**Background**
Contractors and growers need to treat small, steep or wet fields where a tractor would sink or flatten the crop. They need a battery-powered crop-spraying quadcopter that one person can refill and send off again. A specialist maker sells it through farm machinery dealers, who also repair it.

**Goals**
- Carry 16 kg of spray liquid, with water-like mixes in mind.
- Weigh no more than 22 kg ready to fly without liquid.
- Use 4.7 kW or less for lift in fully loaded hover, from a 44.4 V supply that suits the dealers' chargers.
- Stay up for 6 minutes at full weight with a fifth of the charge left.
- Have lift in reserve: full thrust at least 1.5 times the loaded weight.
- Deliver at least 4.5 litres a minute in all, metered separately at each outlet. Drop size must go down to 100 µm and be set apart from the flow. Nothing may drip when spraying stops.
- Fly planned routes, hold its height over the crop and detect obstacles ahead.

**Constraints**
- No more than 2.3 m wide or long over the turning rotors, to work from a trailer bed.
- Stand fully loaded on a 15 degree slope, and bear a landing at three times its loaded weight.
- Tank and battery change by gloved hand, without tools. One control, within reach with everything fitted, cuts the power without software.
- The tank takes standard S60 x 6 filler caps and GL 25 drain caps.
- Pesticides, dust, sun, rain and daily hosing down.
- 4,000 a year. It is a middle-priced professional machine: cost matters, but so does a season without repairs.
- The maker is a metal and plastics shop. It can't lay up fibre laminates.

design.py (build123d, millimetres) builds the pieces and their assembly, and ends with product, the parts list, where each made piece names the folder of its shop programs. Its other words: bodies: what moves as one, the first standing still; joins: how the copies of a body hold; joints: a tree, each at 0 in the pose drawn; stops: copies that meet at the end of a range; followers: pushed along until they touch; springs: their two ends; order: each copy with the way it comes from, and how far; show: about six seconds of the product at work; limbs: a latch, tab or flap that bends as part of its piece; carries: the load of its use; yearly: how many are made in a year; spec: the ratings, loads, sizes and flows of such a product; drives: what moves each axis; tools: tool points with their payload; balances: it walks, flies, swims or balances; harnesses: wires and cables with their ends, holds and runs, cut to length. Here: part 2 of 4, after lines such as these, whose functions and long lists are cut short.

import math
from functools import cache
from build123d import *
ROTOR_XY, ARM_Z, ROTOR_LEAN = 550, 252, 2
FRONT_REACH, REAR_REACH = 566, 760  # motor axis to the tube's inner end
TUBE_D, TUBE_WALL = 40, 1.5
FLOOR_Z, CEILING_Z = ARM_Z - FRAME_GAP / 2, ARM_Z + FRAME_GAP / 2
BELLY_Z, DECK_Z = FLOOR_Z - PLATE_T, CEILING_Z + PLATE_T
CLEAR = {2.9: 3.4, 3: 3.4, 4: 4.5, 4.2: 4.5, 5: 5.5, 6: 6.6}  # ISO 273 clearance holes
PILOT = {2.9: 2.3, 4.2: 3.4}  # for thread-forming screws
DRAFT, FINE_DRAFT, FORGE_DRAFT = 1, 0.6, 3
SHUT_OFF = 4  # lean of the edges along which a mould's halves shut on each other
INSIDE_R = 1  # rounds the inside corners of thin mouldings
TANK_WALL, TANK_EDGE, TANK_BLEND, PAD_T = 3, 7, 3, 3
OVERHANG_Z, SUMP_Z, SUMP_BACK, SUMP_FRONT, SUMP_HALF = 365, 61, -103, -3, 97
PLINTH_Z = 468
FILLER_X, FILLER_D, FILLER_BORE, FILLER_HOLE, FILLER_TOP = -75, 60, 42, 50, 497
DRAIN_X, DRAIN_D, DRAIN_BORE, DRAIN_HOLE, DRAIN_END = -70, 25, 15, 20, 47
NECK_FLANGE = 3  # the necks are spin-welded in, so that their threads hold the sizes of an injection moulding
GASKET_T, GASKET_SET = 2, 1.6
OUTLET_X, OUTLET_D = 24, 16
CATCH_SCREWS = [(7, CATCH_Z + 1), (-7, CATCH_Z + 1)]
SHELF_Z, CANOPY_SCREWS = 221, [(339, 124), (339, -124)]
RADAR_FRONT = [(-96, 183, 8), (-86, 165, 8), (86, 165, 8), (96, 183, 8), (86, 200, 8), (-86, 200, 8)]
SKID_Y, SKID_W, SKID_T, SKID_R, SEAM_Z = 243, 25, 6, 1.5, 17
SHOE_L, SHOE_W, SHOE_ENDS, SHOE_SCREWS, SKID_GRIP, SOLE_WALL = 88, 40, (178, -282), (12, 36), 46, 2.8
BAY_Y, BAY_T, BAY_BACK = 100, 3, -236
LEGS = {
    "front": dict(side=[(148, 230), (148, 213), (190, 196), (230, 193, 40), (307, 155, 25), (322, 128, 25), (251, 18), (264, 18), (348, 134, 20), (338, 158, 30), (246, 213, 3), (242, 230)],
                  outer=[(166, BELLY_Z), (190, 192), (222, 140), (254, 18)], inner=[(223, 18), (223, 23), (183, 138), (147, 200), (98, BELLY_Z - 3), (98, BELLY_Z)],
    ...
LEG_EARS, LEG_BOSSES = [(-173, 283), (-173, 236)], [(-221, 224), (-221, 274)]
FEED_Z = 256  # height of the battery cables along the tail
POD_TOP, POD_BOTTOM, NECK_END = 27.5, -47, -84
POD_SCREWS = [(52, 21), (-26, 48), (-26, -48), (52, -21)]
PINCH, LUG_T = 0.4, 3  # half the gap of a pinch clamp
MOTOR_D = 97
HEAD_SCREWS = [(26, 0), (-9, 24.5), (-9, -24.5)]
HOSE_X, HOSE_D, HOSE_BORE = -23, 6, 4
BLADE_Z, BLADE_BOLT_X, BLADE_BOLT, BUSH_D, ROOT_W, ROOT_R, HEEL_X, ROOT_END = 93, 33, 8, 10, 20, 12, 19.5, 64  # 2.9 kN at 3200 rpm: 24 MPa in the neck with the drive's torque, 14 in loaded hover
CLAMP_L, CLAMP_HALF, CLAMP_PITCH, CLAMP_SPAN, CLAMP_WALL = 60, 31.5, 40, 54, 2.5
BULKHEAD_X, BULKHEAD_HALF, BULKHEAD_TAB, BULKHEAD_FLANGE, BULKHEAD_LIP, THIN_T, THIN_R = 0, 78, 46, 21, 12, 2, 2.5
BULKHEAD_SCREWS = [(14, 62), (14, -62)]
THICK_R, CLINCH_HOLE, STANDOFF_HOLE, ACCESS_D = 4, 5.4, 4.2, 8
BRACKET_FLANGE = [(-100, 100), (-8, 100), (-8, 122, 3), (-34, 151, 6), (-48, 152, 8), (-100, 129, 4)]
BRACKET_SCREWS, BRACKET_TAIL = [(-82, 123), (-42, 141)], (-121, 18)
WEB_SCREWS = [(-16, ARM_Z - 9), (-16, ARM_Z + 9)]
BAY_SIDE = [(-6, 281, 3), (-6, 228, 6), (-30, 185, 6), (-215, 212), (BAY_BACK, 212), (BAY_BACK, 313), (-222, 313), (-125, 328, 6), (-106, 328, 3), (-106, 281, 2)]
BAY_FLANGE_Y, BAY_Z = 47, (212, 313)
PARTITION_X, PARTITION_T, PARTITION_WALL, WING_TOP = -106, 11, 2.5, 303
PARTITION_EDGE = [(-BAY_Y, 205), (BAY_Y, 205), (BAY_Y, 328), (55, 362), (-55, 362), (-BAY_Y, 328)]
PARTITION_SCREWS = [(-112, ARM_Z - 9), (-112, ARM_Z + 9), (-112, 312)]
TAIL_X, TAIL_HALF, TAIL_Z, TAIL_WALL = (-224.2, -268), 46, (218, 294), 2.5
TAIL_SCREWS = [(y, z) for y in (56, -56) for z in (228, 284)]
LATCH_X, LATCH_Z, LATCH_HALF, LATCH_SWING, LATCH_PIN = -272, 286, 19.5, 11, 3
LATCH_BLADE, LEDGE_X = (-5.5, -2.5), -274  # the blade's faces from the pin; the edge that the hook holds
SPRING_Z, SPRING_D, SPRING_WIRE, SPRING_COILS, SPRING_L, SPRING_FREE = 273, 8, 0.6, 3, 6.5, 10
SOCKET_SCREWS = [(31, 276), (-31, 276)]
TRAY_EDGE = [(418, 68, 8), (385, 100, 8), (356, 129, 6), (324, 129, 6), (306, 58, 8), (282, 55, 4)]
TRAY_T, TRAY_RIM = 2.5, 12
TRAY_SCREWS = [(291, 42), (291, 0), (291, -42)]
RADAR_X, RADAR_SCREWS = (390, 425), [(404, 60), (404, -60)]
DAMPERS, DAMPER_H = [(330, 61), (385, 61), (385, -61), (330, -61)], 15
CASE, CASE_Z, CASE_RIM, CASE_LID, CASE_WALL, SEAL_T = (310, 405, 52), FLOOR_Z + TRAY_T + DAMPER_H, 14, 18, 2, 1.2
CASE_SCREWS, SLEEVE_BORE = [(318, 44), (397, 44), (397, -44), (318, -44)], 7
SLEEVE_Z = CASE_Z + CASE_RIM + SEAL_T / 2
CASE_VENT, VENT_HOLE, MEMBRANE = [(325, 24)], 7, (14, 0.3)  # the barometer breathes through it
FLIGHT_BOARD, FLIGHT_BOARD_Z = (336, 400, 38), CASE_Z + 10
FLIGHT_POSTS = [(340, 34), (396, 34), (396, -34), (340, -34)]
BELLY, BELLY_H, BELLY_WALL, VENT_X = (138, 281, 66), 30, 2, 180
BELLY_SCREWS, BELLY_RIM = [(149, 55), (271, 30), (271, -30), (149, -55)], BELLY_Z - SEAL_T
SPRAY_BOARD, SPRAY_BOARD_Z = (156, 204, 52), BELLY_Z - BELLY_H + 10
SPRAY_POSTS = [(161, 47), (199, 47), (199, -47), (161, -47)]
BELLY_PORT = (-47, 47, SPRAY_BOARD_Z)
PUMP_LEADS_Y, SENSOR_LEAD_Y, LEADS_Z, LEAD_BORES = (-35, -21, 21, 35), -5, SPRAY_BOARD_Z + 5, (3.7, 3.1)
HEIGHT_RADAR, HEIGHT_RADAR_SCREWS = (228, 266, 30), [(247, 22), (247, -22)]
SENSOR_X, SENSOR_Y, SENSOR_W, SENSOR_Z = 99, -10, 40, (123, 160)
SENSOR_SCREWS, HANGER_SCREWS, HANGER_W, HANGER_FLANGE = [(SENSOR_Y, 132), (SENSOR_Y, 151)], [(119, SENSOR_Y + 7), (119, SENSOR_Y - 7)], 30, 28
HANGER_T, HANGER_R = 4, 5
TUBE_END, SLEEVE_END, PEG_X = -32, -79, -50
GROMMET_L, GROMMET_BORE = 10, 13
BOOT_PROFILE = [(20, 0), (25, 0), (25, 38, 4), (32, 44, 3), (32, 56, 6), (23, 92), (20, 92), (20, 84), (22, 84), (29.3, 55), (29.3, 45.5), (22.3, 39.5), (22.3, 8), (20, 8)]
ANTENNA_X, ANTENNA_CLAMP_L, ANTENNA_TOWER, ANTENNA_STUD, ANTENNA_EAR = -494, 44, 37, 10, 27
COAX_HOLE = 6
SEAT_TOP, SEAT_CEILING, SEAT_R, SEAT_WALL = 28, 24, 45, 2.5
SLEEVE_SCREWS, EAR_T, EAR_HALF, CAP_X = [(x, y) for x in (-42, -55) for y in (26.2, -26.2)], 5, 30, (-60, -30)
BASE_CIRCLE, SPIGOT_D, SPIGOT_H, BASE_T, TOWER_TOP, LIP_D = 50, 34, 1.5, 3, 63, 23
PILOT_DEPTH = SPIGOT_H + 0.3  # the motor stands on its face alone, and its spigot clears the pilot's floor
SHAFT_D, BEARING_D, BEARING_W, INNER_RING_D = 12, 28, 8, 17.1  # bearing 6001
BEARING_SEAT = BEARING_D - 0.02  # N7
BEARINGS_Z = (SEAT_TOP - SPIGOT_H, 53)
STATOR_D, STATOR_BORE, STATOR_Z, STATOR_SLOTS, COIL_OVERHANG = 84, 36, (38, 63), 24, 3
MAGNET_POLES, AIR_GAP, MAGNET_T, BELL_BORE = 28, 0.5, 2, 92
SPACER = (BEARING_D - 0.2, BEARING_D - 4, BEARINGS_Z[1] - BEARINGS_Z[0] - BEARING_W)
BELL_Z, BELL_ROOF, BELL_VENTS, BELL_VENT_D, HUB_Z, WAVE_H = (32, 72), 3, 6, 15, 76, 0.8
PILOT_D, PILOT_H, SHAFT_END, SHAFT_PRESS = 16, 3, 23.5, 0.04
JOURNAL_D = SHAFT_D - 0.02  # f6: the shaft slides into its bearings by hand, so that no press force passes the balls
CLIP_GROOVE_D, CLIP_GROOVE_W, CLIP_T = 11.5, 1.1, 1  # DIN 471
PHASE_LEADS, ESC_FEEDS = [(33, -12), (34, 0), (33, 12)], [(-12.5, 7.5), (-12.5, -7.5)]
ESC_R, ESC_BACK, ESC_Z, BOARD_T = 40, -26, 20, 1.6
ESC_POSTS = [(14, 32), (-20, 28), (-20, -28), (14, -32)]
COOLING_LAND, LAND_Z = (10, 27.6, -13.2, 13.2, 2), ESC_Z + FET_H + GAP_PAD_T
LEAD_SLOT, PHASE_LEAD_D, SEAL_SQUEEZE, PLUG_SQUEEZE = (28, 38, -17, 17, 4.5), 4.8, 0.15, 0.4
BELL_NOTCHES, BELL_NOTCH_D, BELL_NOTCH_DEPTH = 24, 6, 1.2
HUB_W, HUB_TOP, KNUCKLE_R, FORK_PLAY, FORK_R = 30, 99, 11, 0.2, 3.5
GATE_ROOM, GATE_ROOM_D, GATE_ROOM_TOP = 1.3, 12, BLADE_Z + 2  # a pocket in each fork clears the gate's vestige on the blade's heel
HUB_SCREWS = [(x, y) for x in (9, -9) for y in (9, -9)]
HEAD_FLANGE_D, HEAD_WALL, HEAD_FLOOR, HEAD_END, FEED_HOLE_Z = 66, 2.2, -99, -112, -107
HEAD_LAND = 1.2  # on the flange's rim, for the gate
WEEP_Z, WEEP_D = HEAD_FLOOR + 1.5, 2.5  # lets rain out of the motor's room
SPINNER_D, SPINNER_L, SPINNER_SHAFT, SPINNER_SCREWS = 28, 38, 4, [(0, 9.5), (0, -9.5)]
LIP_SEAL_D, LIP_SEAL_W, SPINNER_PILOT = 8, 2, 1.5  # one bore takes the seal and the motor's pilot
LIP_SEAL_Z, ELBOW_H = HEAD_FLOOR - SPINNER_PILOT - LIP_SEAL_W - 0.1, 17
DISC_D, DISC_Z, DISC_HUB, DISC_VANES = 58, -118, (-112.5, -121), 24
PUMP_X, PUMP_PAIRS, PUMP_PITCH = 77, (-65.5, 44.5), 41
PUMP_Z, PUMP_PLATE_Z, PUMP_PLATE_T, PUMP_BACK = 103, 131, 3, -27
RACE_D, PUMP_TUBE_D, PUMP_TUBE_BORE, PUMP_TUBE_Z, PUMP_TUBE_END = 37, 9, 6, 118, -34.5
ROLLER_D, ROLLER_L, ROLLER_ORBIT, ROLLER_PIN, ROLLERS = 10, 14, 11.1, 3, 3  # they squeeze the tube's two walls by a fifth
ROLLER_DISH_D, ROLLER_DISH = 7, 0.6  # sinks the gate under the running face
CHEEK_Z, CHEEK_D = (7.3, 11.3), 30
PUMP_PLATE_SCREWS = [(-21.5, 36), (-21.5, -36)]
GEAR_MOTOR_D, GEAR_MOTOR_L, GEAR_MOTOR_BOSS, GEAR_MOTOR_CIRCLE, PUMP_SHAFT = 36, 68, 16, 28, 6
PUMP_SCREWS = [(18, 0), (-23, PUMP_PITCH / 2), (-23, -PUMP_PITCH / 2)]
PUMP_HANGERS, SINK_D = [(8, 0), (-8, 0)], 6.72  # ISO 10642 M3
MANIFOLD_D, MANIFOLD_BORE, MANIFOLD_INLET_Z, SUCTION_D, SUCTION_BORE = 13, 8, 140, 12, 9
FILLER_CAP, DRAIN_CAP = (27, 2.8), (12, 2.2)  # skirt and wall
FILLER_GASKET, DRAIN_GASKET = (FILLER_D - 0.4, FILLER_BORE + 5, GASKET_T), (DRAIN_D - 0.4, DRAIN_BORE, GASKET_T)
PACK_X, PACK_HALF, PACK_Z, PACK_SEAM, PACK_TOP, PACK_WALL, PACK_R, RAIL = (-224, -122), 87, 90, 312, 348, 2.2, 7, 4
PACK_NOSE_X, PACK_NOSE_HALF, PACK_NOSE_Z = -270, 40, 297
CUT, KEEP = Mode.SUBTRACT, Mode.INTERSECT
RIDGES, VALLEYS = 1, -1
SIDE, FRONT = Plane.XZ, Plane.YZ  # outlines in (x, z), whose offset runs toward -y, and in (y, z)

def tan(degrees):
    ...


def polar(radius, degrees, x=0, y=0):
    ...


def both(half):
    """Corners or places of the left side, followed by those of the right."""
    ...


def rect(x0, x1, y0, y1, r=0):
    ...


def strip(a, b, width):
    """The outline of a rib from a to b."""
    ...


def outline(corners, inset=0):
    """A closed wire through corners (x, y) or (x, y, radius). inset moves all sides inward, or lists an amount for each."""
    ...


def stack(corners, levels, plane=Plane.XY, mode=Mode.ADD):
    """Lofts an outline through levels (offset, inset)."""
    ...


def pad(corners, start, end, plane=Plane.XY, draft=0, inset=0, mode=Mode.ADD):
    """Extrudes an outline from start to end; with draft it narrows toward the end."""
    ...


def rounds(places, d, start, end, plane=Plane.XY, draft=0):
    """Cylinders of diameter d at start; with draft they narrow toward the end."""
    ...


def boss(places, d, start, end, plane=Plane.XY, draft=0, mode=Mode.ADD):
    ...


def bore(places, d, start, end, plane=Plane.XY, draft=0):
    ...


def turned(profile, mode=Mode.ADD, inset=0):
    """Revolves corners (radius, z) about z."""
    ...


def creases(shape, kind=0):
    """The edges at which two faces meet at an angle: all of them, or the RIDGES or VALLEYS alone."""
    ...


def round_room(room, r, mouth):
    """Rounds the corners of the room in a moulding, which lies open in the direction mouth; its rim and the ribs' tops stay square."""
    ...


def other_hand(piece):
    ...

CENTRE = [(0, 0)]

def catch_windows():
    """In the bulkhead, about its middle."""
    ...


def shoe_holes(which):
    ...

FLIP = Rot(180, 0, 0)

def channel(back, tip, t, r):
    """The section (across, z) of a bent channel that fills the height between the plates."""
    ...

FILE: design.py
def make_bulkhead():
    with BuildPart() as part:
        pad(channel(BULKHEAD_X, BULKHEAD_X + BULKHEAD_FLANGE, THIN_T, THIN_R), -BULKHEAD_HALF, BULKHEAD_HALF, SIDE)
        pad(rect(BULKHEAD_X + BULKHEAD_LIP, 40, -BULKHEAD_TAB, BULKHEAD_TAB, 2), -30, 30, mode=CUT)
        bore(BULKHEAD_SCREWS, CLINCH_HOLE, -30, 30)
        bore([(y, z - ARM_Z) for y, z in CATCH_SCREWS], CLEAR[3], BULKHEAD_X, BULKHEAD_X + THIN_T, FRONT)
        for window in catch_windows():
            pad(window, BULKHEAD_X, BULKHEAD_X + THIN_T, FRONT, mode=CUT)
    return part.part


def make_tail_bracket():
    face, (tail, half) = BAY_Y + BAY_T, BRACKET_TAIL
    with BuildPart() as part:
        pad(channel(face, 160, BAY_T, THICK_R), -130, 0, FRONT)
        pad(BRACKET_FLANGE, -30, 30, mode=KEEP)
        pad([(-90, half), (tail, half, 4), (tail, -half, 4), (-90, -half)], -face, -face - BAY_T, SIDE)
        bore(BRACKET_SCREWS, CLINCH_HOLE, -30, 30)
        bore([(x, z - ARM_Z) for x, z in WEB_SCREWS], CLINCH_HOLE, -BAY_Y, -110, SIDE)
        bore([(x, z - ARM_Z) for x, z in PARTITION_SCREWS[:2]], CLEAR[4.2], -BAY_Y, -110, SIDE)
    return part.part


# Tail frame


@cache
def make_bay_side_left():
    face, inside = BAY_Y + BAY_T, BAY_BACK + BAY_T
    with BuildPart() as part:
        pad([(0, face), (BAY_BACK, face, THICK_R + BAY_T), (BAY_BACK, BAY_FLANGE_Y), (inside, BAY_FLANGE_Y), (inside, BAY_Y, THICK_R), (0, BAY_Y)], 180, 330)
        pad(BAY_SIDE, 0, -110, SIDE, mode=KEEP)
        bore(WEB_SCREWS + PARTITION_SCREWS + LEG_BOSSES, CLEAR[4], -BAY_Y + 1, -110, SIDE)
        bore(LEG_EARS, CLINCH_HOLE, -BAY_Y + 1, -110, SIDE)
        bore(TAIL_SCREWS[:2], CLINCH_HOLE, BAY_BACK, inside, FRONT)
    return part.part


def make_bay_side_right():
    return other_hand(make_bay_side_left())


def make_bay_partition():
    """Between sump and battery; its ribs and wings guide the battery, and the upper wings carry its front."""
    floor, rim = PARTITION_X - PARTITION_WALL, PARTITION_X - PARTITION_T
    with BuildPart() as room:
        pad(PARTITION_EDGE, rim - 1, floor, FRONT, draft=DRAFT, inset=2.3)
        for y in (-75, -25, 25, 75):
            pad(rect(y - 1.1, y + 1.1, 200, 370), PARTITION_X, rim - 2, FRONT, draft=DRAFT, mode=CUT)
        for z in (228, 286, 326):
            pad(rect(-75, 75, z - 1, z + 1), PARTITION_X, rim + 2, FRONT, draft=DRAFT, mode=CUT)
        for side in (1, -1):
            for _, z in PARTITION_SCREWS:
                pad(rect(side * (BAY_Y - 16), side * (BAY_Y + 2), z - 3.8, z + 3.8), PARTITION_X, rim + 1.4, FRONT, draft=DRAFT, mode=CUT)
    with BuildPart() as part:
        pad(PARTITION_EDGE, PARTITION_X, rim, FRONT, draft=FINE_DRAFT)
        add(room.part, mode=CUT)
        for side in (1, -1):
            for low, high in ((212, 235), (270, WING_TOP)):
                pad(rect(side * (PACK_HALF + RAIL + 0.3), side * (PACK_HALF + RAIL + 3), low, high), floor + 1, rim - 20, FRONT, draft=FINE_DRAFT)
        fillet([edge for edge in creases(part.part, VALLEYS) if edge.center().X > rim + 3], PARTITION_WALL / 2)
        for side in (1, -1):
            bore(PARTITION_SCREWS, PILOT[4.2], side * BAY_Y, side * (BAY_Y - 14), SIDE, FINE_DRAFT)
    return part.part


def tail_box(depth, start, mode=Mode.ADD):
    """The tail housing's box; it narrows both ways from the face of its ears."""
    lean = tan(DRAFT)
    edge = rect(-TAIL_HALF, TAIL_HALF, *TAIL_Z, 7)
    if depth:
        return stack(edge, [(start, depth - lean * (start - BAY_BACK)), (TAIL_X[1] + depth, depth + lean * (BAY_BACK - TAIL_X[1] - depth))], FRONT, mode)
    return stack(edge, [(start, lean * (start - BAY_BACK)), (BAY_BACK, 0), (TAIL_X[1], lean * (BAY_BACK - TAIL_X[1]))], FRONT, mode)


def tail_notches(mode=Mode.ADD):
    """Ways for the socket and the two battery cables, open toward the front."""
    notch = lambda end, half, r=0: both([(-200, half + (-200 - end) * tan(SHUT_OFF)), (end, half, r)])
    cables = pad([(x, FEED_Z + z, *r) for x, z, *r in notch(-256, 5, 4.5)], -100, 100, SIDE, mode=mode)
    return [cables, pad(notch(TAIL_X[1] + TAIL_WALL, 24.5), TAIL_Z[1] - 6, TAIL_Z[1] + 30, mode=mode)]


@cache
def tail_housing_blank():
    with BuildPart() as room:
        tail_box(TAIL_WALL, TAIL_X[0] + 1)
        round_room(room, TAIL_WALL / 2, AHEAD)
    with BuildPart() as part:
        tail_box(0, TAIL_X[0])
        for y, z in TAIL_SCREWS:
            pad(rect(math.copysign(40, y), math.copysign(63, y), z - 7, z + 7, 4), BAY_BACK, BAY_BACK - 3, FRONT, draft=DRAFT)
        for side in (1, -1):
            pad(rect(side * (LATCH_HALF + 0.3), side * (LATCH_HALF + 4.3), LATCH_Z - 5, LATCH_Z + 5, 1), TAIL_X[1] + 1, LATCH_X - 5, FRONT, draft=DRAFT)
            rest = [(-3, -4.5), (3, -6), (3, 6), (1.8, 6), (0.2, 3), (0.2, 0), (-3, 0)]  # carries and centres the battery's nose
            pad([(side * (PACK_NOSE_HALF + y), PACK_NOSE_Z + z) for y, z in rest], BAY_BACK, TAIL_X[1] + 8, FRONT, draft=FINE_DRAFT)
        boss([(0, SPRING_Z)], 5.5, TAIL_X[1] + 1, TAIL_X[1] - 1.6, FRONT, 5)
        add(room.part, mode=CUT)
        tail_notches(CUT)
        bore(TAIL_SCREWS, CLEAR[4], BAY_BACK, BAY_BACK - 3, FRONT)
        bore(SOCKET_SCREWS, CLEAR[4], TAIL_X[1], TAIL_X[1] + 3, FRONT)
    return part.part


def make_tail_housing():
    with BuildPart() as part:
        add(tail_housing_blank())
        bore([(LATCH_X, LATCH_Z)], LATCH_PIN - 0.03, -30, 30, SIDE)
    return part.part


def make_battery_latch():
    """About its pin, which lies under the hook, so that the battery's pull keeps it shut. The thumb presses the tail; the ramp lets the battery in."""
    (back, face), hook, stop = LATCH_BLADE, PACK_SEAM + 0.6 - LATCH_Z, TAIL_X[1] - LATCH_X
    with BuildPart() as part:
        pad([(back, -33.7), (face, -33.8), (face, -3.5), (1.6, -3.3), (3.2, -1.6), (3.2, 3), (stop, 3.2), (stop, 5), (face, 5.2), (face, hook - 0.1), (1.2, hook), (1.2, hook + 1), (face, hook + 7), (back, hook + 6.9)],
            -25, 25, SIDE)
        stack(rect(-LATCH_HALF, LATCH_HALF, -50, 50), [(face - 5, 0.1), (face, 0), (face + 8, 0.15)], FRONT, KEEP)
        boss([(0, SPRING_Z - LATCH_Z)], 5.5, face - 0.5, face + 1.6, FRONT, 5)
        for side in (1, -1):
            bore(CENTRE, LATCH_PIN + 0.2, 0, side * 25, SIDE, -FINE_DRAFT)
    return part.part


def make_latch_spring():
    return ring(SPRING_D, SPRING_D - 2 * SPRING_WIRE, SPRING_L)


# Skids


def make_skid_bar():
    with BuildPart() as part:
        pad(rect(-SKID_W / 2, SKID_W / 2, -SKID_T / 2, SKID_T / 2, SKID_R), SHOE_ENDS[1] - SKID_GRIP, SHOE_ENDS[0] + SKID_GRIP, FRONT)
        bore([(x, 0) for which in LEGS for x in shoe_holes(which)], CLEAR[4.2], -SKID_T, SKID_T)
    return part.part


def sole_bed(mode=Mode.ADD):
    return pad(rect(-40, SKID_GRIP + 0.5, -SKID_W / 2 - 0.2, SKID_W / 2 + 0.2), SEAM_Z - SKID_T, SEAM_Z + 1, draft=-SHUT_OFF, mode=mode)


def sole_body(depth=0, mode=Mode.ADD):
    slope = [7, 5, 7, 8]
    return stack(rect(0, SHOE_L, -SHOE_W / 2, SHOE_W / 2, 11), [(SEAM_Z, depth * 1.1), (depth, [depth * 1.1 + s * (1 - depth / SEAM_Z) for s in slope])], mode=mode)


def make_skid_sole():
    """From its inner end outward along x."""
    screws = [(s, 0) for s in SHOE_SCREWS]
    with BuildPart() as room:
        sole_body(SOLE_WALL)
        for x in (24, 50, 62, 73):
            pad(rect(x - 0.9, x + 0.9, -30, 30), SEAM_Z + 1, 0, draft=-DRAFT, mode=CUT)
        round_room(room, SOLE_WALL / 2, UP)
        boss(screws, 8.4, SEAM_Z, 0, draft=-DRAFT, mode=CUT)
        round_room(room, SOLE_WALL / 4, UP)
    with BuildPart() as part:
        sole_body()
        add(room.part, mode=CUT)
        sole_bed(CUT)
        bore(screws, PILOT[4.2], SEAM_Z - SKID_T, 1.4, draft=FINE_DRAFT)
    return part.part


# Nose and belly


def tray_wells(depth=0):
    return rounds(RADAR_SCREWS, 11 - 2 * depth, RADAR_FRONT[-1][1] + depth, FLOOR_Z + (TRAY_T if depth else 1), draft=-DRAFT)


def make_nose_tray():
    floor = FLOOR_Z + TRAY_T
    with BuildPart() as room:
        pad(both(TRAY_EDGE), floor, floor + TRAY_RIM, draft=-DRAFT, inset=2.2)
        for a, b in (((275, 21), (425, 21)), ((275, -21), (425, -21)), ((357, -130), (357, 130)), ((308, -70), (308, 70))):
            pad(strip(a, b, 2), FLOOR_Z, floor + 8.5, draft=DRAFT, mode=CUT)
        round_room(room, INSIDE_R, UP)
    with BuildPart() as part:
        pad(both(TRAY_EDGE), FLOOR_Z, FLOOR_Z + TRAY_RIM, draft=DRAFT)
        add(room.part, mode=CUT)
        add(tray_wells())
        add(tray_wells(2), mode=CUT)
        boss(CANOPY_SCREWS, 8.6, FLOOR_Z, SHELF_Z + 1.05, draft=DRAFT)
        boss(CANOPY_SCREWS, 8.6, FLOOR_Z, FLOOR_Z + TRAY_RIM, draft=DRAFT)
        bore(CANOPY_SCREWS, PILOT[4.2], SHELF_Z, FLOOR_Z + TRAY_RIM, draft=FINE_DRAFT)
        bore(TRAY_SCREWS, CLEAR[4], FLOOR_Z, floor)
        bore(DAMPERS + RADAR_SCREWS, CLEAR[3], 190, floor)
        bore(CASE_SCREWS, ACCESS_D, FLOOR_Z, floor)
    return part.part


def case_edge():
    return rect(CASE[0], CASE[1], -CASE[2], CASE[2], 8)


def case_port(mode=Mode.ADD):
    """The round seat of the seal's cable sleeve, half in the base and half in the lid."""
    return pad(rect(-7, 7, SLEEVE_Z - 7.6, SLEEVE_Z + 7.6, 6.9), CASE[0] - 40, CASE[0] + 6, FRONT, mode=mode)


def make_computer_base():
    floor, rim = CASE_Z + CASE_WALL, CASE_Z + CASE_RIM
    with BuildPart() as part:
        pad(case_edge(), CASE_Z, rim, draft=DRAFT, inset=-0.25)
        for x, y in DAMPERS:
            pad(rect(x - 7, x + 7, math.copysign(45, y), y + math.copysign(6, y), 5), CASE_Z, floor + 0.5, draft=DRAFT)
        pad(case_edge(), rim, floor, draft=DRAFT, inset=CASE_WALL, mode=CUT)
        fillet(part.edges(Select.LAST).group_by(Axis.Z)[0], INSIDE_R)
        boss(CASE_SCREWS, 7, floor, rim + SEAL_T, draft=DRAFT)
        boss(FLIGHT_POSTS, 6, floor, FLIGHT_BOARD_Z, draft=DRAFT)
        bore(CASE_SCREWS, CLEAR[2.9] + 0.2, CASE_Z, rim + SEAL_T, draft=FINE_DRAFT)
        bore(FLIGHT_POSTS, PILOT[2.9], FLIGHT_BOARD_Z, CASE_Z + 1, draft=FINE_DRAFT)
        bore(DAMPERS, CLEAR[3], CASE_Z, rim)
        bore(CASE_VENT, VENT_HOLE, CASE_Z, floor)
        case_port(CUT)
    return part.part


def make_computer_lid():
    rim = CASE_Z + CASE_RIM + SEAL_T
    with BuildPart() as part:
        pad(case_edge(), rim, rim + CASE_LID, draft=DRAFT)
        chamfer(part.edges().group_by(Axis.Z)[-1], 1.2)
        pad(case_edge(), rim, rim + CASE_LID - CASE_WALL, draft=DRAFT, inset=CASE_WALL, mode=CUT)
        boss(CASE_SCREWS, 5.8, rim, rim + CASE_LID - 1, draft=-FINE_DRAFT)
        fillet(creases(part.part, VALLEYS), INSIDE_R)
        bore(CASE_SCREWS, PILOT[2.9], rim, rim + 11, draft=FINE_DRAFT)
        case_port(CUT)
    return part.part


def make_computer_seal():
    """About its middle plane; drawn free, a quarter thicker than it sits."""
    half = SEAL_T / 2 + 0.15
    with BuildPart() as part:
        pad(case_edge(), -half, half)
        pad(case_edge(), -half, half, inset=CASE_WALL, mode=CUT)
        pad(rect(-7.1, 7.1, -7.7, 7.7, 7), CASE[0] - 3, CASE[0] + 5, FRONT)
        bore(CENTRE, SLEEVE_BORE, CASE[0] - 3, CASE[0] + 5, FRONT)
    return part.part


def belly_body(depth=0):
    low = BELLY_Z - BELLY_H + depth
    with BuildPart() as part:
        stack(rect(BELLY[0], BELLY[1], -BELLY[2], BELLY[2], 10), [(BELLY_RIM, depth), (low + 3, depth + 0.6), (low, depth + 3)])
        boss([(VENT_X, 0)], 15 - 2 * depth, low + 1, low - 17, draft=3)
    return part.part


def belly_port(start=-40, end=4, inset=0, mode=Mode.ADD):
    left, right, sill = BELLY_PORT
    return pad([(left, sill, 2), (right, sill, 2), (right + 2, BELLY_Z + 1), (left - 2, BELLY_Z + 1)], BELLY[0] + start, BELLY[0] + end, FRONT, inset=inset, mode=mode)


def make_belly_cover():
    """Holds the spray board, and is the height radar's radome; it drains through its stub."""
    low = BELLY_Z - BELLY_H
    with BuildPart() as room:
        add(belly_body(BELLY_WALL))
        round_room(room, INSIDE_R, UP)
    with BuildPart() as part:
        add(belly_body())
        add(room.part, mode=CUT)
        boss(BELLY_SCREWS, 8, BELLY_Z, low + 1, draft=-FINE_DRAFT)
        boss(SPRAY_POSTS, 6, low + 1, SPRAY_BOARD_Z, draft=DRAFT)
        fillet(creases(part.part, VALLEYS), INSIDE_R)
        belly_port(mode=CUT)
        bore(BELLY_SCREWS, CLEAR[4], BELLY_Z, low, draft=-FINE_DRAFT)
        bore(SPRAY_POSTS, PILOT[2.9], SPRAY_BOARD_Z, low + 1, draft=FINE_DRAFT)
        bore(HEIGHT_RADAR_SCREWS + [(VENT_X, 0)], CLEAR[3], low - 20, low + 3)
    return part.part


def belly_lead_ways():
    return [rounds([(y, LEADS_Z) for y in places], d, BELLY[0] + 6, BELLY[0] - 40, FRONT) for places, d in zip((PUMP_LEADS_Y, [SENSOR_LEAD_Y]), LEAD_BORES)]


def make_belly_seal():
    """The rim's gasket, and a wall that fills the port and grips the five leads; drawn free."""
    edge, top = rect(BELLY[0], BELLY[1], -BELLY[2], BELLY[2], 10), BELLY_Z + SEAL_SQUEEZE
    with BuildPart() as part:
        pad(edge, BELLY_RIM - SEAL_SQUEEZE, top)
        pad(edge, BELLY_RIM - SEAL_SQUEEZE, top, inset=BELLY_WALL + 1, mode=CUT)
        belly_port(-1, BELLY_WALL + 1, -SEAL_SQUEEZE)
        for start in (-1.5, BELLY_WALL + 0.5):
            belly_port(start, start + 1.5, -2)
        split(bisect_by=Plane.XY.offset(top), keep=Keep.BOTTOM)
        add(belly_lead_ways(), mode=CUT)
    return part.part


def make_sensor_hanger():
    x, t = SENSOR_X, HANGER_T
    with BuildPart() as part:
        pad([(x, SENSOR_Z[0] + 2), (x + t, SENSOR_Z[0] + 2), (x + t, BELLY_Z - t, HANGER_R), (x + HANGER_FLANGE, BELLY_Z - t), (x + HANGER_FLANGE, BELLY_Z), (x, BELLY_Z, HANGER_R + t)], -SENSOR_Y - HANGER_W / 2, -SENSOR_Y + HANGER_W / 2, SIDE)
        bore(HANGER_SCREWS, CLINCH_HOLE, BELLY_Z - t, BELLY_Z)
        bore(SENSOR_SCREWS, CLEAR[3], x, x + t, FRONT)
    return part.part


# Arms


def arm_tube(reach, antenna):
    """Turned over, its other root hole sets the lean for a rotor of the other hand."""
    with BuildPart() as part:
        boss(CENTRE, TUBE_D, TUBE_END, -reach, FRONT)
        bore(CENTRE, TUBE_D - 2 * TUBE_WALL, TUBE_END, -reach, FRONT)
        bore([(PEG_X, 0)], 5.2, -TUBE_D, TUBE_D)
        for angle in (-ROTOR_LEAN, 180 + ROTOR_LEAN):
            bore([(CLAMP_L / 2 - reach, 0)], 5.2, 0, TUBE_D, Plane.XY.rotated((angle, 0, 0)))
        if antenna:
            bore([(ANTENNA_X, 0)], COAX_HOLE, -TUBE_D, TUBE_D)
    return part.part


def make_front_arm():
    return arm_tube(FRONT_REACH, False)


def make_rear_arm():
    return arm_tube(REAR_REACH, True)


def make_arm_grommet():
    """A soft plug that holds the harness in the middle of the tube."""
    r, hole, h = TUBE_D / 2 - TUBE_WALL + 0.2, GROMMET_BORE / 2, GROMMET_L / 2
    with BuildPart() as part:
        turned([(hole, -h, 1), (hole + 2.5, -h), (hole + 3, h - 3), (r - 3, h - 3), (r - 2.5, -h), (r, -h, 1), (r, h), (hole, h, 1)])
    return part.part


def make_root_boot():
    with BuildPart() as part:
        turned(BOOT_PROFILE)
    return part.part


def antenna_tower(depth=0):
    return rounds(CENTRE, 38 - 2 * depth, 0, ANTENNA_TOWER - depth, draft=1.5)


def make_antenna_clamp():
    """Two of these grip the tube; each carries one antenna."""
    half = ANTENNA_CLAMP_L / 2
    with BuildPart() as part:
        boss(CENTRE, TUBE_D + 5, -half - 1, half + 1, FRONT)
        pad(rect(-half, half, -30, 30), PINCH, 30, draft=DRAFT, mode=KEEP)
        pad(rect(-6, 6, -ANTENNA_EAR - 5, ANTENNA_EAR + 5, 4), PINCH, 4, draft=DRAFT)
        boss([(0, ANTENNA_EAR)], 7, 3, 11, draft=DRAFT)
        add(antenna_tower())
        add(antenna_tower(2.5), mode=CUT)
        fillet(part.edges(Select.LAST).group_by(Axis.Z)[-1], INSIDE_R)
        bore(CENTRE, TUBE_D, -half, half, FRONT)
        bore(CENTRE, ANTENNA_STUD + 0.4, 30, 40)
        bore([(0, ANTENNA_EAR)], PILOT[2.9], PINCH, 11, draft=FINE_DRAFT)
        bore([(0, -ANTENNA_EAR)], CLEAR[2.9], PINCH, 4, draft=FINE_DRAFT)
    return part.part


# Lift motor

BASE_SCREWS = [polar(BASE_CIRCLE / 2, 45 + 90 * k) for k in range(4)]
BELL_VENT_PLACES = [polar(31, 360 / BELL_VENTS * k) for k in range(BELL_VENTS)]
BELL_NOTCH_PLACES = [polar(MOTOR_D / 2 - 3.5, 360 / BELL_NOTCHES * (k + 0.5)) for k in range(BELL_NOTCHES)]


def ring(outer, inner, height, z=0):
    with BuildPart() as part:
        boss(CENTRE, outer, z, z + height)
        bore(CENTRE, inner, z, z + height)
    return part.part


def sleeve_half():
    """The upper half of the pinch sleeve at the arm's tip, with its ears."""
    end = TUBE_END + 1.5
    with BuildPart() as part:
        boss(CENTRE, TUBE_D + 2 * SEAT_WALL, SLEEVE_END - 1, end + 1, FRONT)
        pad(rect(SLEEVE_END, end + 1, -30, 30), PINCH, 30, draft=FORGE_DRAFT, mode=KEEP)
        pad(rect(CAP_X[0], end, -EAR_HALF - 0.5, EAR_HALF + 0.5, 3), PINCH, PINCH + 8, draft=FORGE_DRAFT)
    return part.part


def seat_cup(depth, top):
    with BuildPart() as part:
        boss(CENTRE, 2 * (SEAT_R - depth), PINCH, top, draft=FORGE_DRAFT)
        pad(rect(TUBE_END - 1 + depth * 1.6, 60, -60, 60), PINCH, top, draft=FORGE_DRAFT, mode=KEEP)
    return part.part


def lead_slot(turn=0):
    return [(*polar(math.hypot(x, y), math.degrees(math.atan2(y, x)) + turn), r) for x, y, r in rect(*LEAD_SLOT)]


def motor_seat_forging(stock=0):
    """A cup that carries the motor, and shelters and cools its controller; the tube ends on its shoulder."""
    with BuildPart() as bed:
        boss(CENTRE, TUBE_D, SLEEVE_END - 1, TUBE_END + 2, FRONT)
        pad(rect(SLEEVE_END - 5, TUBE_END + 1.1, -30, 30), 0, 22, draft=FORGE_DRAFT, mode=KEEP)
        boss(CENTRE, TUBE_D - 5, TUBE_END - 1, TUBE_END + 6, FRONT)
    with BuildPart() as part:
        add([seat_cup(0, SEAT_TOP + stock), sleeve_half()])
        for x, y in POD_SCREWS:
            pad([(*corner, 4.5) for corner in strip((x * 0.6, y * 0.6), (x * 1.08, y * 1.08), 10)], PINCH, PINCH + LUG_T, draft=FORGE_DRAFT)
        add([seat_cup(SEAT_WALL, SEAT_CEILING), bed.part], mode=CUT)
        boss([(PEG_X, 0)], 5.1, TUBE_D / 2 + 1, TUBE_D / 2 - 1.5, draft=4)
        boss(ESC_POSTS, 7, SEAT_CEILING + 1, ESC_Z, draft=FORGE_DRAFT)
        pad(rect(*COOLING_LAND), SEAT_CEILING + 1, LAND_Z, draft=FORGE_DRAFT)
    return part.part


def make_motor_seat():
    with BuildPart() as part:
        add(motor_seat_forging())
        bore(CENTRE, SPIGOT_D, SEAT_TOP, SEAT_TOP - PILOT_DEPTH)
        bore(CENTRE, LIP_D, LAND_Z, SEAT_TOP)
        pad(lead_slot(), SEAT_CEILING, SEAT_TOP, mode=CUT)
        bore(BASE_SCREWS, CLEAR[4], SEAT_CEILING, SEAT_TOP)
        bore(POD_SCREWS, CLEAR[2.9], PINCH, PINCH + LUG_T)
        bore(ESC_POSTS, 3, ESC_Z, SEAT_TOP)
        bore(SLEEVE_SCREWS, 4, 0, 10)
    return part.part


def make_lead_seal():
    """Plugs the seat's slot, and grips the three phase leads; drawn free."""
    with BuildPart() as part:
        pad(lead_slot(), SEAT_CEILING, SEAT_TOP - 0.6, inset=-PLUG_SQUEEZE)
        chamfer(part.edges().group_by(Axis.Z)[-1], 0.5)
        bore(PHASE_LEADS, PHASE_LEAD_D - 2 * SEAL_SQUEEZE, SEAT_CEILING, SEAT_TOP)
    return part.part


def seat_cap_section():
    with BuildSketch() as sketch:
        Circle(TUBE_D / 2 + SEAT_WALL)
        Rectangle(2 * EAR_HALF, 2 * (PINCH + EAR_T))
        Circle(TUBE_D / 2, mode=CUT)
        add(Face(outline(rect(-40, 40, PINCH, 40))), mode=KEEP)
        fillet(sketch.vertices(), 0.5)
    return sketch.sketch


def make_seat_cap():
    with BuildPart() as part:
        extrude(FRONT.offset(CAP_X[0]) * seat_cap_section(), CAP_X[1] - CAP_X[0], dir=FRONT.z_dir)
        bore(SLEEVE_SCREWS, CLEAR[4], PINCH, PINCH + EAR_T)
    return part.part


def motor_base_forging(stock=0):
    """With stock, the forging as it leaves the dies; without, as it leaves the lathe."""
    top, r = SEAT_TOP + BASE_T, MOTOR_D / 2 - 0.5
    lip, low, seat, hole = BEARINGS_Z[1] + BEARING_W, BEARINGS_Z[0], STATOR_BORE / 2 - 0.02, BEARING_SEAT / 2
    if stock:
        rest = [(20.4 - tan(FORGE_DRAFT) * (TOWER_TOP - STATOR_Z[0]), TOWER_TOP), (0, TOWER_TOP), (0, low - stock),
                (SPIGOT_D / 2 + stock, low - stock), (SPIGOT_D / 2 + 2 * stock, SEAT_TOP - stock), (r + 0.05, SEAT_TOP - stock)]
    else:
        rest = [(seat, STATOR_Z[0]), (seat, TOWER_TOP - 0.5), (seat - 0.5, TOWER_TOP), (LIP_D / 2, TOWER_TOP), (LIP_D / 2, lip), (hole, lip), (hole, low + 0.5), (hole + 0.5, low),
                (SPIGOT_D / 2 - 0.33, low), (SPIGOT_D / 2 - 0.03, low + 0.3), (SPIGOT_D / 2 - 0.03, SEAT_TOP), (r, SEAT_TOP)]
    with BuildPart() as part:
        turned([(r - 0.19, top), (21, top), (20.4, STATOR_Z[0]), *rest])
        boss(BASE_SCREWS, 9, top - 1, STATOR_Z[0] - COIL_OVERHANG - 1, draft=FORGE_DRAFT)
        for k in range(4):
            pad(strip(polar(19, 45 + 90 * k), polar(43, 45 + 90 * k), 4), top - 1, top + 2.4, draft=FORGE_DRAFT)
    return part.part


def make_motor_base():
    with BuildPart() as part:
        add(motor_base_forging())
        for k in range(4):
            pad(lead_slot(90 * k), SEAT_TOP, STATOR_Z[0], mode=CUT)
        bore(BASE_SCREWS, 4, SEAT_TOP, STATOR_Z[0])
    return part.part


def motor_bell_forging(stock=0):
    """With stock, the forging as it leaves the dies; without, as it leaves the lathe."""
    (low, top), r, neck = BELL_Z, MOTOR_D / 2, BEARINGS_Z[1] + BEARING_W + WAVE_H
    roof, magnets, hole = top - BELL_ROOF, BELL_BORE / 2, SHAFT_D / 2
    if stock:
        outside = [(r + stock + 2.2, low - stock), (r + stock, top + stock, 3), (19.6, top + stock), (18 + stock, HUB_Z + stock), (0, HUB_Z + stock), (0, neck - stock), (8.4, neck - stock)]
        skirt = [(magnets - 0.4, low - stock)]
    else:
        outside = [(r, low), (r, top - 2.5), (r - 2.5, top), (18, top), (18, HUB_Z), (hole + 0.5, HUB_Z), (hole, HUB_Z - 0.5), (hole, neck), (8.48, neck)]
        skirt = [(magnets - 2.08, STATOR_Z[1]), (magnets, STATOR_Z[1]), (magnets, low + 0.5), (magnets + 0.5, low)]
    with BuildPart() as part:
        turned([*outside, (9, roof - 2), (17, roof - 2), (18, roof), (magnets - 2.4, roof, 2), *skirt])
        for k in range(BELL_VENTS):
            angle = 360 / BELL_VENTS * (k + 0.5)
            pad(strip(polar(16.5, angle), polar(magnets - 1, angle), 3), roof + 1, roof - 1.8, draft=FORGE_DRAFT)
    return part.part


def make_motor_bell():
    with BuildPart() as part:
        add(motor_bell_forging())
        bore(BELL_VENT_PLACES, BELL_VENT_D, BELL_Z[1], BELL_Z[1] - BELL_ROOF)
        bore(BELL_NOTCH_PLACES, BELL_NOTCH_D, BELL_Z[1], BELL_Z[1] - BELL_NOTCH_DEPTH)
        bore(HUB_SCREWS, 4, HUB_Z, BELL_Z[1] - BELL_ROOF - 3)
    return part.part


def shaft_profile():
    r, seat, groove, neck = JOURNAL_D / 2, (SHAFT_D + SHAFT_PRESS) / 2, BEARINGS_Z[0] - CLIP_T, BEARINGS_Z[1] + BEARING_W + WAVE_H
    return [(r - 0.5, SHAFT_END), (r, SHAFT_END + 0.5), (r, groove), (CLIP_GROOVE_D / 2, groove), (CLIP_GROOVE_D / 2, groove + CLIP_GROOVE_W), (r, groove + CLIP_GROOVE_W),
            (r, neck), (seat, neck), (seat, HUB_Z), (PILOT_D / 2 - 0.02, HUB_Z), (PILOT_D / 2 - 0.02, HUB_Z + PILOT_H)]


def make_motor_shaft():
    with BuildPart() as part:
        with BuildSketch(SIDE):
            Polygon((0, SHAFT_END), *shaft_profile(), (0, HUB_Z + PILOT_H), align=None)
        revolve(axis=Axis.Z)
    return part.part

def make_bearing_spacer():
    return ring(*SPACER)


def make_stator():
    """Bought wound: laminations and coils."""
    low, high = STATOR_Z
    with BuildPart() as part:
        with BuildSketch(Plane.XY.offset(low)):
            Circle(STATOR_D / 2)
            Circle(STATOR_D / 2 - 1.5, mode=CUT)
            with PolarLocations(STATOR_D / 2, STATOR_SLOTS, 180 / STATOR_SLOTS):
                Rectangle(6, 2, mode=CUT)
            Circle(29)
            Circle(STATOR_BORE / 2, mode=CUT)
        extrude(amount=high - low)
        with Locations((0, 0, (low + high) / 2)), PolarLocations(34.7, STATOR_SLOTS):
            Box(12.4, 6.6, high - low + 2 * COIL_OVERHANG)
    return part.part


def make_magnet_ring():
    inner = STATOR_D / 2 + AIR_GAP
    with BuildPart() as part:
        with BuildSketch(Plane.XY.offset(STATOR_Z[0])):
            Circle(BELL_BORE / 2 - 0.04)
            Circle(inner, mode=CUT)
            with PolarLocations(inner, MAGNET_POLES):
                Rectangle(2 * MAGNET_T, 1.5, mode=CUT)
        extrude(amount=STATOR_Z[1] - STATOR_Z[0])
        chamfer(part.edges().filter_by(GeomType.CIRCLE).group_by(SortBy.RADIUS)[-1], 0.4)
    return part.part


def hub_side():
    with BuildSketch() as sketch:
        Polygon((-18, HUB_Z), (18, HUB_Z), (BLADE_BOLT_X, BLADE_Z - 9), (BLADE_BOLT_X, HUB_TOP), (-BLADE_BOLT_X, HUB_TOP), (-BLADE_BOLT_X, BLADE_Z - 9), align=None)
        with Locations((BLADE_BOLT_X, BLADE_Z), (-BLADE_BOLT_X, BLADE_Z)):
            Circle(KNUCKLE_R)
        fillet([v for v in sketch.vertices() if 20 < abs(v.X) < BLADE_BOLT_X], 6.5)
    return sketch.sketch


def make_propeller_hub():
    with BuildPart() as part:
        extrude(SIDE * hub_side(), HUB_W / 2, both=True)
        for side in (1, -1):
            pad(rect(side * HEEL_X, side * 60, -ROOT_W / 2 - FORK_PLAY, ROOT_W / 2 + FORK_PLAY, FORK_R), HUB_Z, 110, mode=CUT)
            bore([(side * (HEEL_X - GATE_ROOM + GATE_ROOM_D / 2), 0)], GATE_ROOM_D, HUB_Z, GATE_ROOM_TOP)
            bore([(side * BLADE_BOLT_X, BLADE_Z)], BLADE_BOLT + 0.1, -HUB_W, HUB_W, SIDE)
        bore(CENTRE, PILOT_D, HUB_Z, HUB_Z + PILOT_H + 0.5)
        bore(HUB_SCREWS, CLEAR[4], HUB_Z, HUB_TOP)
    return part.part


# Spray head


def head_room(depth):
    """What the core forms above the motor's floor."""
    return [(0, POD_BOTTOM + 1), (21.5 - depth, POD_BOTTOM + 1), (21 - depth, -58), (18.3 - depth, -70), (17.8 - depth, HEAD_FLOOR + depth - HEAD_WALL, INSIDE_R), (0, HEAD_FLOOR + depth - HEAD_WALL)]


@cache
def atomizer_housing_blank():
    under, w = HEAD_FLOOR - HEAD_WALL, HEAD_WALL
    with BuildPart() as part:
        turned([(0, POD_BOTTOM), (HEAD_FLANGE_D / 2, POD_BOTTOM), (HEAD_FLANGE_D / 2, POD_BOTTOM - HEAD_LAND), (HEAD_FLANGE_D / 2 - 1.5, POD_BOTTOM - 3), (21.4, POD_BOTTOM - 3, 1), (21, -58), (18.3, -70), (17.5, HEAD_END),
                (15.6, HEAD_END), (15.3, under, 1), (5.8, under, INSIDE_R), (5.7, LIP_SEAL_Z - 1.4), (4.2, LIP_SEAL_Z - 2.4), (4, HEAD_END + 1), (0, HEAD_END + 1)])
        turned(head_room(w), CUT)
        boss([(HOSE_X, 0)], HOSE_D + 5, POD_BOTTOM, -68, draft=DRAFT)
        bore([(HOSE_X, 0)], HOSE_D + 1, POD_BOTTOM, -70, draft=FINE_DRAFT)
        bore(CENTRE, SPINNER_SHAFT + 0.9, HEAD_FLOOR, HEAD_END, draft=FINE_DRAFT)
        bore(CENTRE, LIP_SEAL_D, HEAD_FLOOR, LIP_SEAL_Z)
        bore(SPINNER_SCREWS, CLEAR[3], HEAD_FLOOR, under)
        bore(HEAD_SCREWS, CLEAR[2.9], POD_BOTTOM, POD_BOTTOM - 3)
    return part.part


def make_atomizer_housing():
    with BuildPart() as part:
        add(atomizer_housing_blank())
        bore([(0, FEED_HOLE_Z)], PUMP_TUBE_BORE, -20, -12, FRONT)
        bore([(0, WEEP_Z)], WEEP_D, 12, 20, FRONT)
    return part.part


def flatted(d, flat, start, end, mode=Mode.ADD):
    """A shaft or bore with a flat toward +x."""
    with BuildSketch() as sketch:
        Circle(d / 2)
        with Locations((d - flat, 0)):
            Rectangle(d, d, mode=CUT)
    return extrude(Plane.XY.offset(start) * sketch.sketch, end - start, mode=mode)


def make_spray_disc():
    """The liquid runs down the shaft's tube onto the hub; the vanes throw it off the toothed rim."""
    (top, low), r = DISC_HUB, DISC_D / 2
    teeth = [polar(r - 1.5 * (k % 2), 180 / (2 * DISC_VANES) * k) for k in range(4 * DISC_VANES)]
    with BuildPart() as part:
        pad(teeth, DISC_Z, DISC_Z + 1.6)
        turned([(0, low), (4.6, low), (6.5, DISC_Z), (4.6, DISC_Z + 1), (4.2, top), (0, top)])
        with BuildSketch(Plane.XY.offset(DISC_Z + 1.6)), PolarLocations(21, DISC_VANES):
            Rectangle(11, 1.2)
        extrude(amount=1.4)
        flatted(SPINNER_SHAFT + 0.05, 0.5, low, top, CUT)
    return part.part


def make_atomizer_motor():
    with BuildPart() as part:
        boss(CENTRE, SPINNER_D, HEAD_FLOOR, HEAD_FLOOR + SPINNER_L)
        chamfer(part.edges().filter_by(GeomType.CIRCLE), 1)
        boss(CENTRE, LIP_SEAL_D - 0.04, HEAD_FLOOR, HEAD_FLOOR - SPINNER_PILOT)
        bore(CENTRE, SPINNER_SHAFT + 0.1, HEAD_FLOOR - SPINNER_PILOT, HEAD_FLOOR + 25)
        bore(SPINNER_SCREWS, 3, HEAD_FLOOR, HEAD_FLOOR + 5)
    return part.part


def make_atomizer_shaft():
    with BuildPart() as part:
        boss(CENTRE, SPINNER_SHAFT, HEAD_FLOOR + 24.9, DISC_HUB[0])
        flatted(SPINNER_SHAFT, 0.5, DISC_HUB[1] + 0.5, DISC_HUB[0])
        boss(CENTRE, 2.98, DISC_HUB[1] + 0.5, DISC_HUB[1] - 5)
    return part.part


def make_hose_elbow(valve=0):
    """Its 6 mm barb points along x, and its push-in socket, whose toothed collet and O-ring take the 6 x 4 hose, up; a valve lies under the socket."""
    top = ELBOW_H + valve
    with BuildPart() as part:
        Box(8, 8, 8)
        fillet(part.edges(), 0.9)
        boss(CENTRE, 7.4, 0, 5.3, FRONT)
        boss(CENTRE, PUMP_TUBE_BORE, 0, 8, FRONT)
        boss(CENTRE, PUMP_TUBE_BORE + 0.6, 8, 13, FRONT, draft=7)
        turned([(0, 3), (3.5, 3), (4.8, 5), (4.8, top - 2.5), (3.8, top - 2.5), (3.8, top - 1), (4.8, top - 1), (4.8, top), (0, top)])
        bore(CENTRE, 3.6, -1.5, 13, FRONT)
        bore(CENTRE, 3, 0, top)
        bore(CENTRE, HOSE_D, top - 12, top)
    return part.part


# Pumps

TWINS = [(0, -PUMP_PITCH / 2), (0, PUMP_PITCH / 2)]
PUMPS_Y = [pair + y for pair in PUMP_PAIRS for _, y in TWINS]
TUBE_ORBIT = (RACE_D - PUMP_TUBE_D) / 2
GEAR_MOTOR_SCREWS = [polar(GEAR_MOTOR_CIRCLE / 2, 45 + 90 * k) for k in range(4)]
ROLLER_PLACES = [polar(ROLLER_ORBIT, 360 / ROLLERS * k) for k in range(ROLLERS)]


def pump_edge():
    return both([(22.5, PUMP_PITCH + 0.7, 21), (PUMP_BACK, PUMP_PITCH + 0.7, 5)])


def pump_barrels(depth=0):
    low, high = PUMP_PLATE_Z + PUMP_PLATE_T, BELLY_Z - depth
    with BuildPart() as part:
        pad(rect(depth - 14, 14 - depth, TWINS[0][1], TWINS[1][1]), low, high, draft=FINE_DRAFT)
        for twin in TWINS:
            boss([twin], 42 - 2 * depth, low, high, draft=FINE_DRAFT)
    return part.part


def pump_lead_ways(mode=Mode.ADD):
    return [pad(rect(13, 30, y - 6, y + 6), BELLY_Z + 30, BELLY_Z - 11, draft=3, inset=-1.5, mode=mode) for _, y in TWINS]


def make_pump_cover():
    low = PUMP_PLATE_Z + PUMP_PLATE_T
    with BuildPart() as room:
        add(pump_barrels(2))
        round_room(room, INSIDE_R, DOWN)
        boss(PUMP_HANGERS, 8, BELLY_Z - 11, BELLY_Z, draft=-DRAFT, mode=CUT)
    with BuildPart() as part:
        add(pump_barrels())
        fillet(creases(part.part, VALLEYS), 2 * INSIDE_R)
        pad(pump_edge(), low, low + 2.5, draft=DRAFT)
        fillet(creases(part.part, VALLEYS), INSIDE_R)
        boss(PUMP_SCREWS, 6.4, low, low + 8, draft=DRAFT)
        add(room.part, mode=CUT)
        pump_lead_ways(CUT)
        bore(PUMP_SCREWS, PILOT[2.9], low, low + 8, draft=FINE_DRAFT)
        bore(PUMP_PLATE_SCREWS, CLEAR[3], low, low + 2.5)
        bore(PUMP_HANGERS, PILOT[4.2], BELLY_Z, BELLY_Z - 11, draft=FINE_DRAFT)
    return part.part


def pump_plate_blank():
    with BuildPart() as part:
        pad(pump_edge(), PUMP_PLATE_Z, PUMP_PLATE_Z + PUMP_PLATE_T)
        bore(TWINS, GEAR_MOTOR_BOSS + 0.2, PUMP_PLATE_Z, BELLY_Z)
        bore(PUMP_SCREWS, CLEAR[2.9], PUMP_PLATE_Z, BELLY_Z)
    return part.part


def make_pump_plate():
    with BuildPart() as part:
        add(pump_plate_blank())
        bore(PUMP_PLATE_SCREWS, 3, PUMP_PLATE_Z, BELLY_Z)
        with Locations(*(Pos(x, y + twin, PUMP_PLATE_Z) * FLIP for _, twin in TWINS for x, y in GEAR_MOTOR_SCREWS)):
            CounterSinkHole(CLEAR[3] / 2, SINK_D / 2, PUMP_PLATE_T, 90)
    return part.part


def tube_slots(mode=Mode.ADD):
    r, top = PUMP_TUBE_D / 2, PUMP_PLATE_Z + 1
    sill, mouth = (r + 0.1 + (z - PUMP_TUBE_Z) * tan(SHUT_OFF) for z in (PUMP_TUBE_Z - r, top))
    slots = [[(y - sill, PUMP_TUBE_Z - r, 4.3), (y + sill, PUMP_TUBE_Z - r, 4.3), (y + mouth, top), (y - mouth, top)] for _, twin in TWINS for y in (twin - TUBE_ORBIT, twin + TUBE_ORBIT)]
    return [pad(slot, PUMP_BACK - 40, PUMP_BACK + 5, FRONT, mode=mode) for slot in slots]


def pump_race(y, grown=0, mode=Mode.ADD):
    r = RACE_D / 2 + 0.15
    return pad([(PUMP_BACK + 2.5, y - r), (r, y - r, r - 0.05), (r, y + r, r - 0.05), (PUMP_BACK + 2.5, y + r)], PUMP_PLATE_Z, PUMP_Z + 2.5 - grown, draft=FINE_DRAFT, inset=-grown, mode=mode)


def make_pump_shell():
    """The two races; the tubes leave through slots in its back."""
    with BuildPart() as part:
        pad(pump_edge(), PUMP_PLATE_Z, PUMP_Z, draft=FINE_DRAFT)
        chamfer(part.edges().group_by(Axis.Z)[0], 1.2)
        pad([(7, 0, 1), (30, -19), (30, 19)], PUMP_Z - 1, PUMP_PLATE_Z - 3, draft=DRAFT, mode=CUT)
        for _, y in TWINS:
            pump_race(y, mode=CUT)
        fillet(creases(part.part, VALLEYS), INSIDE_R)
        tube_slots(CUT)
        boss(PUMP_SCREWS[1:], 6.4, PUMP_PLATE_Z, PUMP_Z + 1.5, draft=-FINE_DRAFT)
        bore(PUMP_SCREWS, CLEAR[2.9] + 0.4, PUMP_PLATE_Z, PUMP_Z, draft=FINE_DRAFT)
    return part.part


def make_pump_rotor():
    """Half a rotor, from the tube's middle plane up; blind holes keep the rollers' pins in."""
    cheek, top = CHEEK_Z
    with BuildPart() as part:
        boss(CENTRE, CHEEK_D, cheek, top)
        boss(CENTRE, 10.4, cheek, 0, draft=DRAFT)
        flatted(PUMP_SHAFT - 0.08, 0.5, cheek - 4, top, CUT)
        bore(CENTRE, PUMP_SHAFT + 0.8, 0, cheek - 4, draft=3)
        bore(ROLLER_PLACES, ROLLER_PIN - 0.06, cheek, top - 1)
    return part.part


def make_pump_roller():
    with BuildPart() as part:
        turned([(1.6, 0), (1.68, -ROLLER_L / 2), (ROLLER_D / 2 - 0.07, -ROLLER_L / 2, 0.6), (ROLLER_D / 2, 0), (ROLLER_D / 2 - 0.07, ROLLER_L / 2, 0.6), (1.68, ROLLER_L / 2)])
        for side in (1, -1):
            bore(CENTRE, ROLLER_DISH_D, side * ROLLER_L / 2, side * (ROLLER_L / 2 - ROLLER_DISH), draft=10)
    return part.part


def hose(path, d, inside):
    with BuildPart() as part:
        with BuildSketch(Plane(path @ 0, z_dir=path % 0)):
            Circle(d / 2)
            Circle(inside / 2, mode=CUT)
        sweep(path=path)
    return part.part


def make_pump_tube():
    with BuildLine() as path:
        Line((PUMP_TUBE_END, -TUBE_ORBIT), (0, -TUBE_ORBIT))
        ThreePointArc((0, -TUBE_ORBIT), (TUBE_ORBIT, 0), (0, TUBE_ORBIT))
        Line((0, TUBE_ORBIT), (PUMP_TUBE_END, TUBE_ORBIT))
    return hose(path.wire(), PUMP_TUBE_D, PUMP_TUBE_BORE)


def make_pump_motor():
    with BuildPart() as part:
        turned([(0, -2.5), (GEAR_MOTOR_BOSS / 2, -2.5), (GEAR_MOTOR_BOSS / 2, 0), (GEAR_MOTOR_D / 2, 0), (GEAR_MOTOR_D / 2, 28), (GEAR_MOTOR_D / 2 - 0.5, 28.5), (GEAR_MOTOR_D / 2 - 0.5, GEAR_MOTOR_L, 2), (0, GEAR_MOTOR_L)])
        bore(CENTRE, PUMP_SHAFT + 0.1, -3, 12)
        bore(GEAR_MOTOR_SCREWS, 3, 0, 7)
    return part.part


def make_pump_shaft():
    with BuildPart() as part:
        boss(CENTRE, PUMP_SHAFT, 11.9, -4.7)
        flatted(PUMP_SHAFT, 0.5, -26, -4.7)
    return part.part


MANIFOLD_PORTS = [y - TUBE_ORBIT for y in PUMPS_Y]
MANIFOLD_ENDS = (MANIFOLD_PORTS[0] - 10, MANIFOLD_PORTS[-1] + 10)


def manifold_cores():
    """About the pipe's axis: the two halves of its bore, the inlet and the four outlets."""
    middle = sum(MANIFOLD_ENDS) / 2
    halves = [rounds(CENTRE, MANIFOLD_BORE - 0.8, -middle, -end - math.copysign(40, end), SIDE, -FINE_DRAFT) for end in MANIFOLD_ENDS]
    return [*halves, rounds(CENTRE, 5.6, 0, 70, draft=-FINE_DRAFT), rounds([(y, 0) for y in MANIFOLD_PORTS], 3.5, 0, 70, FRONT, -FINE_DRAFT)]


def make_manifold():
    ports, stop = [(y, 0) for y in MANIFOLD_PORTS], PUMP_X + PUMP_TUBE_END - OUTLET_X
    with BuildPart() as part:
        boss(CENTRE, MANIFOLD_D, -MANIFOLD_ENDS[0], -MANIFOLD_ENDS[1], SIDE)
        boss(ports, 8.4, 0, stop, FRONT, DRAFT)
        boss(ports, PUMP_TUBE_BORE + 0.6, stop, stop + 9, FRONT, DRAFT)
        boss(CENTRE, SUCTION_BORE + 0.6, 0, MANIFOLD_INLET_Z - PUMP_TUBE_Z)
        for core in manifold_cores():
            add(core, mode=CUT)
    return part.part


def make_manifold_plug():
    with BuildPart() as part:
        turned([(0, 2), (MANIFOLD_D / 2 - 0.2, 2), (MANIFOLD_D / 2, 0), (4.48, 0), (4.38, -3), (2.8, -3), (2.6, 0), (0, 0)])
    return part.part


# Tank fittings


def weld_neck(d, mouth, hole, height):
    """From its mouth down to its flange, and the spigot that stands in the tank's wall."""
    with BuildPart() as part:
        turned([(mouth / 2, 0), (d / 2 - 1, 0), (d / 2, -1), (d / 2, NECK_FLANGE - height), (d / 2 + NECK_FLANGE, NECK_FLANGE - height, 1.5), (d / 2 + NECK_FLANGE, -height),
                (hole / 2 - 0.1, -height), (hole / 2 - 0.1, -height - TANK_WALL), (hole / 2 - 2, -height - TANK_WALL), (hole / 2 - 2, -NECK_FLANGE), (mouth / 2, -NECK_FLANGE)])
    return part.part


def make_filler_neck():
    return weld_neck(FILLER_D, FILLER_BORE, FILLER_HOLE, FILLER_TOP - PLINTH_Z)


def make_drain_neck():
    return weld_neck(DRAIN_D, DRAIN_BORE, DRAIN_HOLE, SUMP_Z - DRAIN_END)


def screw_cap(neck, skirt, wall, ribs, vent=0):
    """From the inside of its crown down; its thread, like the neck's, stands at the major diameter."""
    with BuildPart() as part:
        boss(CENTRE, neck + 2 * wall + 0.8, -skirt, wall, draft=DRAFT)
        fillet(part.edges().group_by(Axis.Z)[-1], wall)
        with BuildPart(mode=Mode.PRIVATE) as rib:
            boss(CENTRE, 2 * wall - 0.8, -skirt, 0, draft=DRAFT)
            fillet(rib.edges().sort_by(Axis.Z)[-1], wall / 2)
        with PolarLocations(neck / 2 + wall, ribs, 180 / ribs):
            add(rib.part)
        bore(CENTRE, neck, 0, -skirt)
        if vent:
            bore(CENTRE, vent, 0, wall)
    return part.part


def make_filler_cap():
    return screw_cap(FILLER_D, *FILLER_CAP, 12, vent=6)


def make_drain_cap():
    return screw_cap(DRAIN_D, *DRAIN_CAP, 8)


def make_filler_gasket():
    return ring(*FILLER_GASKET)


def make_drain_gasket():
    return ring(*DRAIN_GASKET)


def make_vent_valve():
    with BuildPart() as part:
        turned([(0.6, -1.5), (4, -1.5), (4, 0), (3.05, 0), (3.05, FILLER_CAP[1]), (6, FILLER_CAP[1]), (5, 4.2), (0.6, 4.2)])
    return part.part


def strainer(d, depth, rows, brim=0):
    with BuildPart() as part:
        boss(CENTRE, d, 0, -depth)
        if brim:
            boss(CENTRE, d + 2 * brim, 0, GASKET_SET - 0.4)
        bore(CENTRE, d - 1.6, GASKET_SET, 0.8 - depth)
        with Locations((0, 0, -depth * 0.65)), PolarLocations(d / 2, rows):
            Box(4, 2, depth / 2, mode=CUT)
    return part.part


def make_coupling_insert():
    """The tank's half of the self-closing coupling, from the tank's underside."""
    with BuildPart() as part:
        turned([(3, -22), (5, -22), (6, -20), (6, -1.4), (12, -1.4), (12, 0), (OUTLET_D / 2 - 0.05, 0), (OUTLET_D / 2 - 0.05, 8), (SUCTION_BORE / 2 + 0.2, 8), (SUCTION_BORE / 2 + 0.2, 20), (3, 20)])
    return part.part
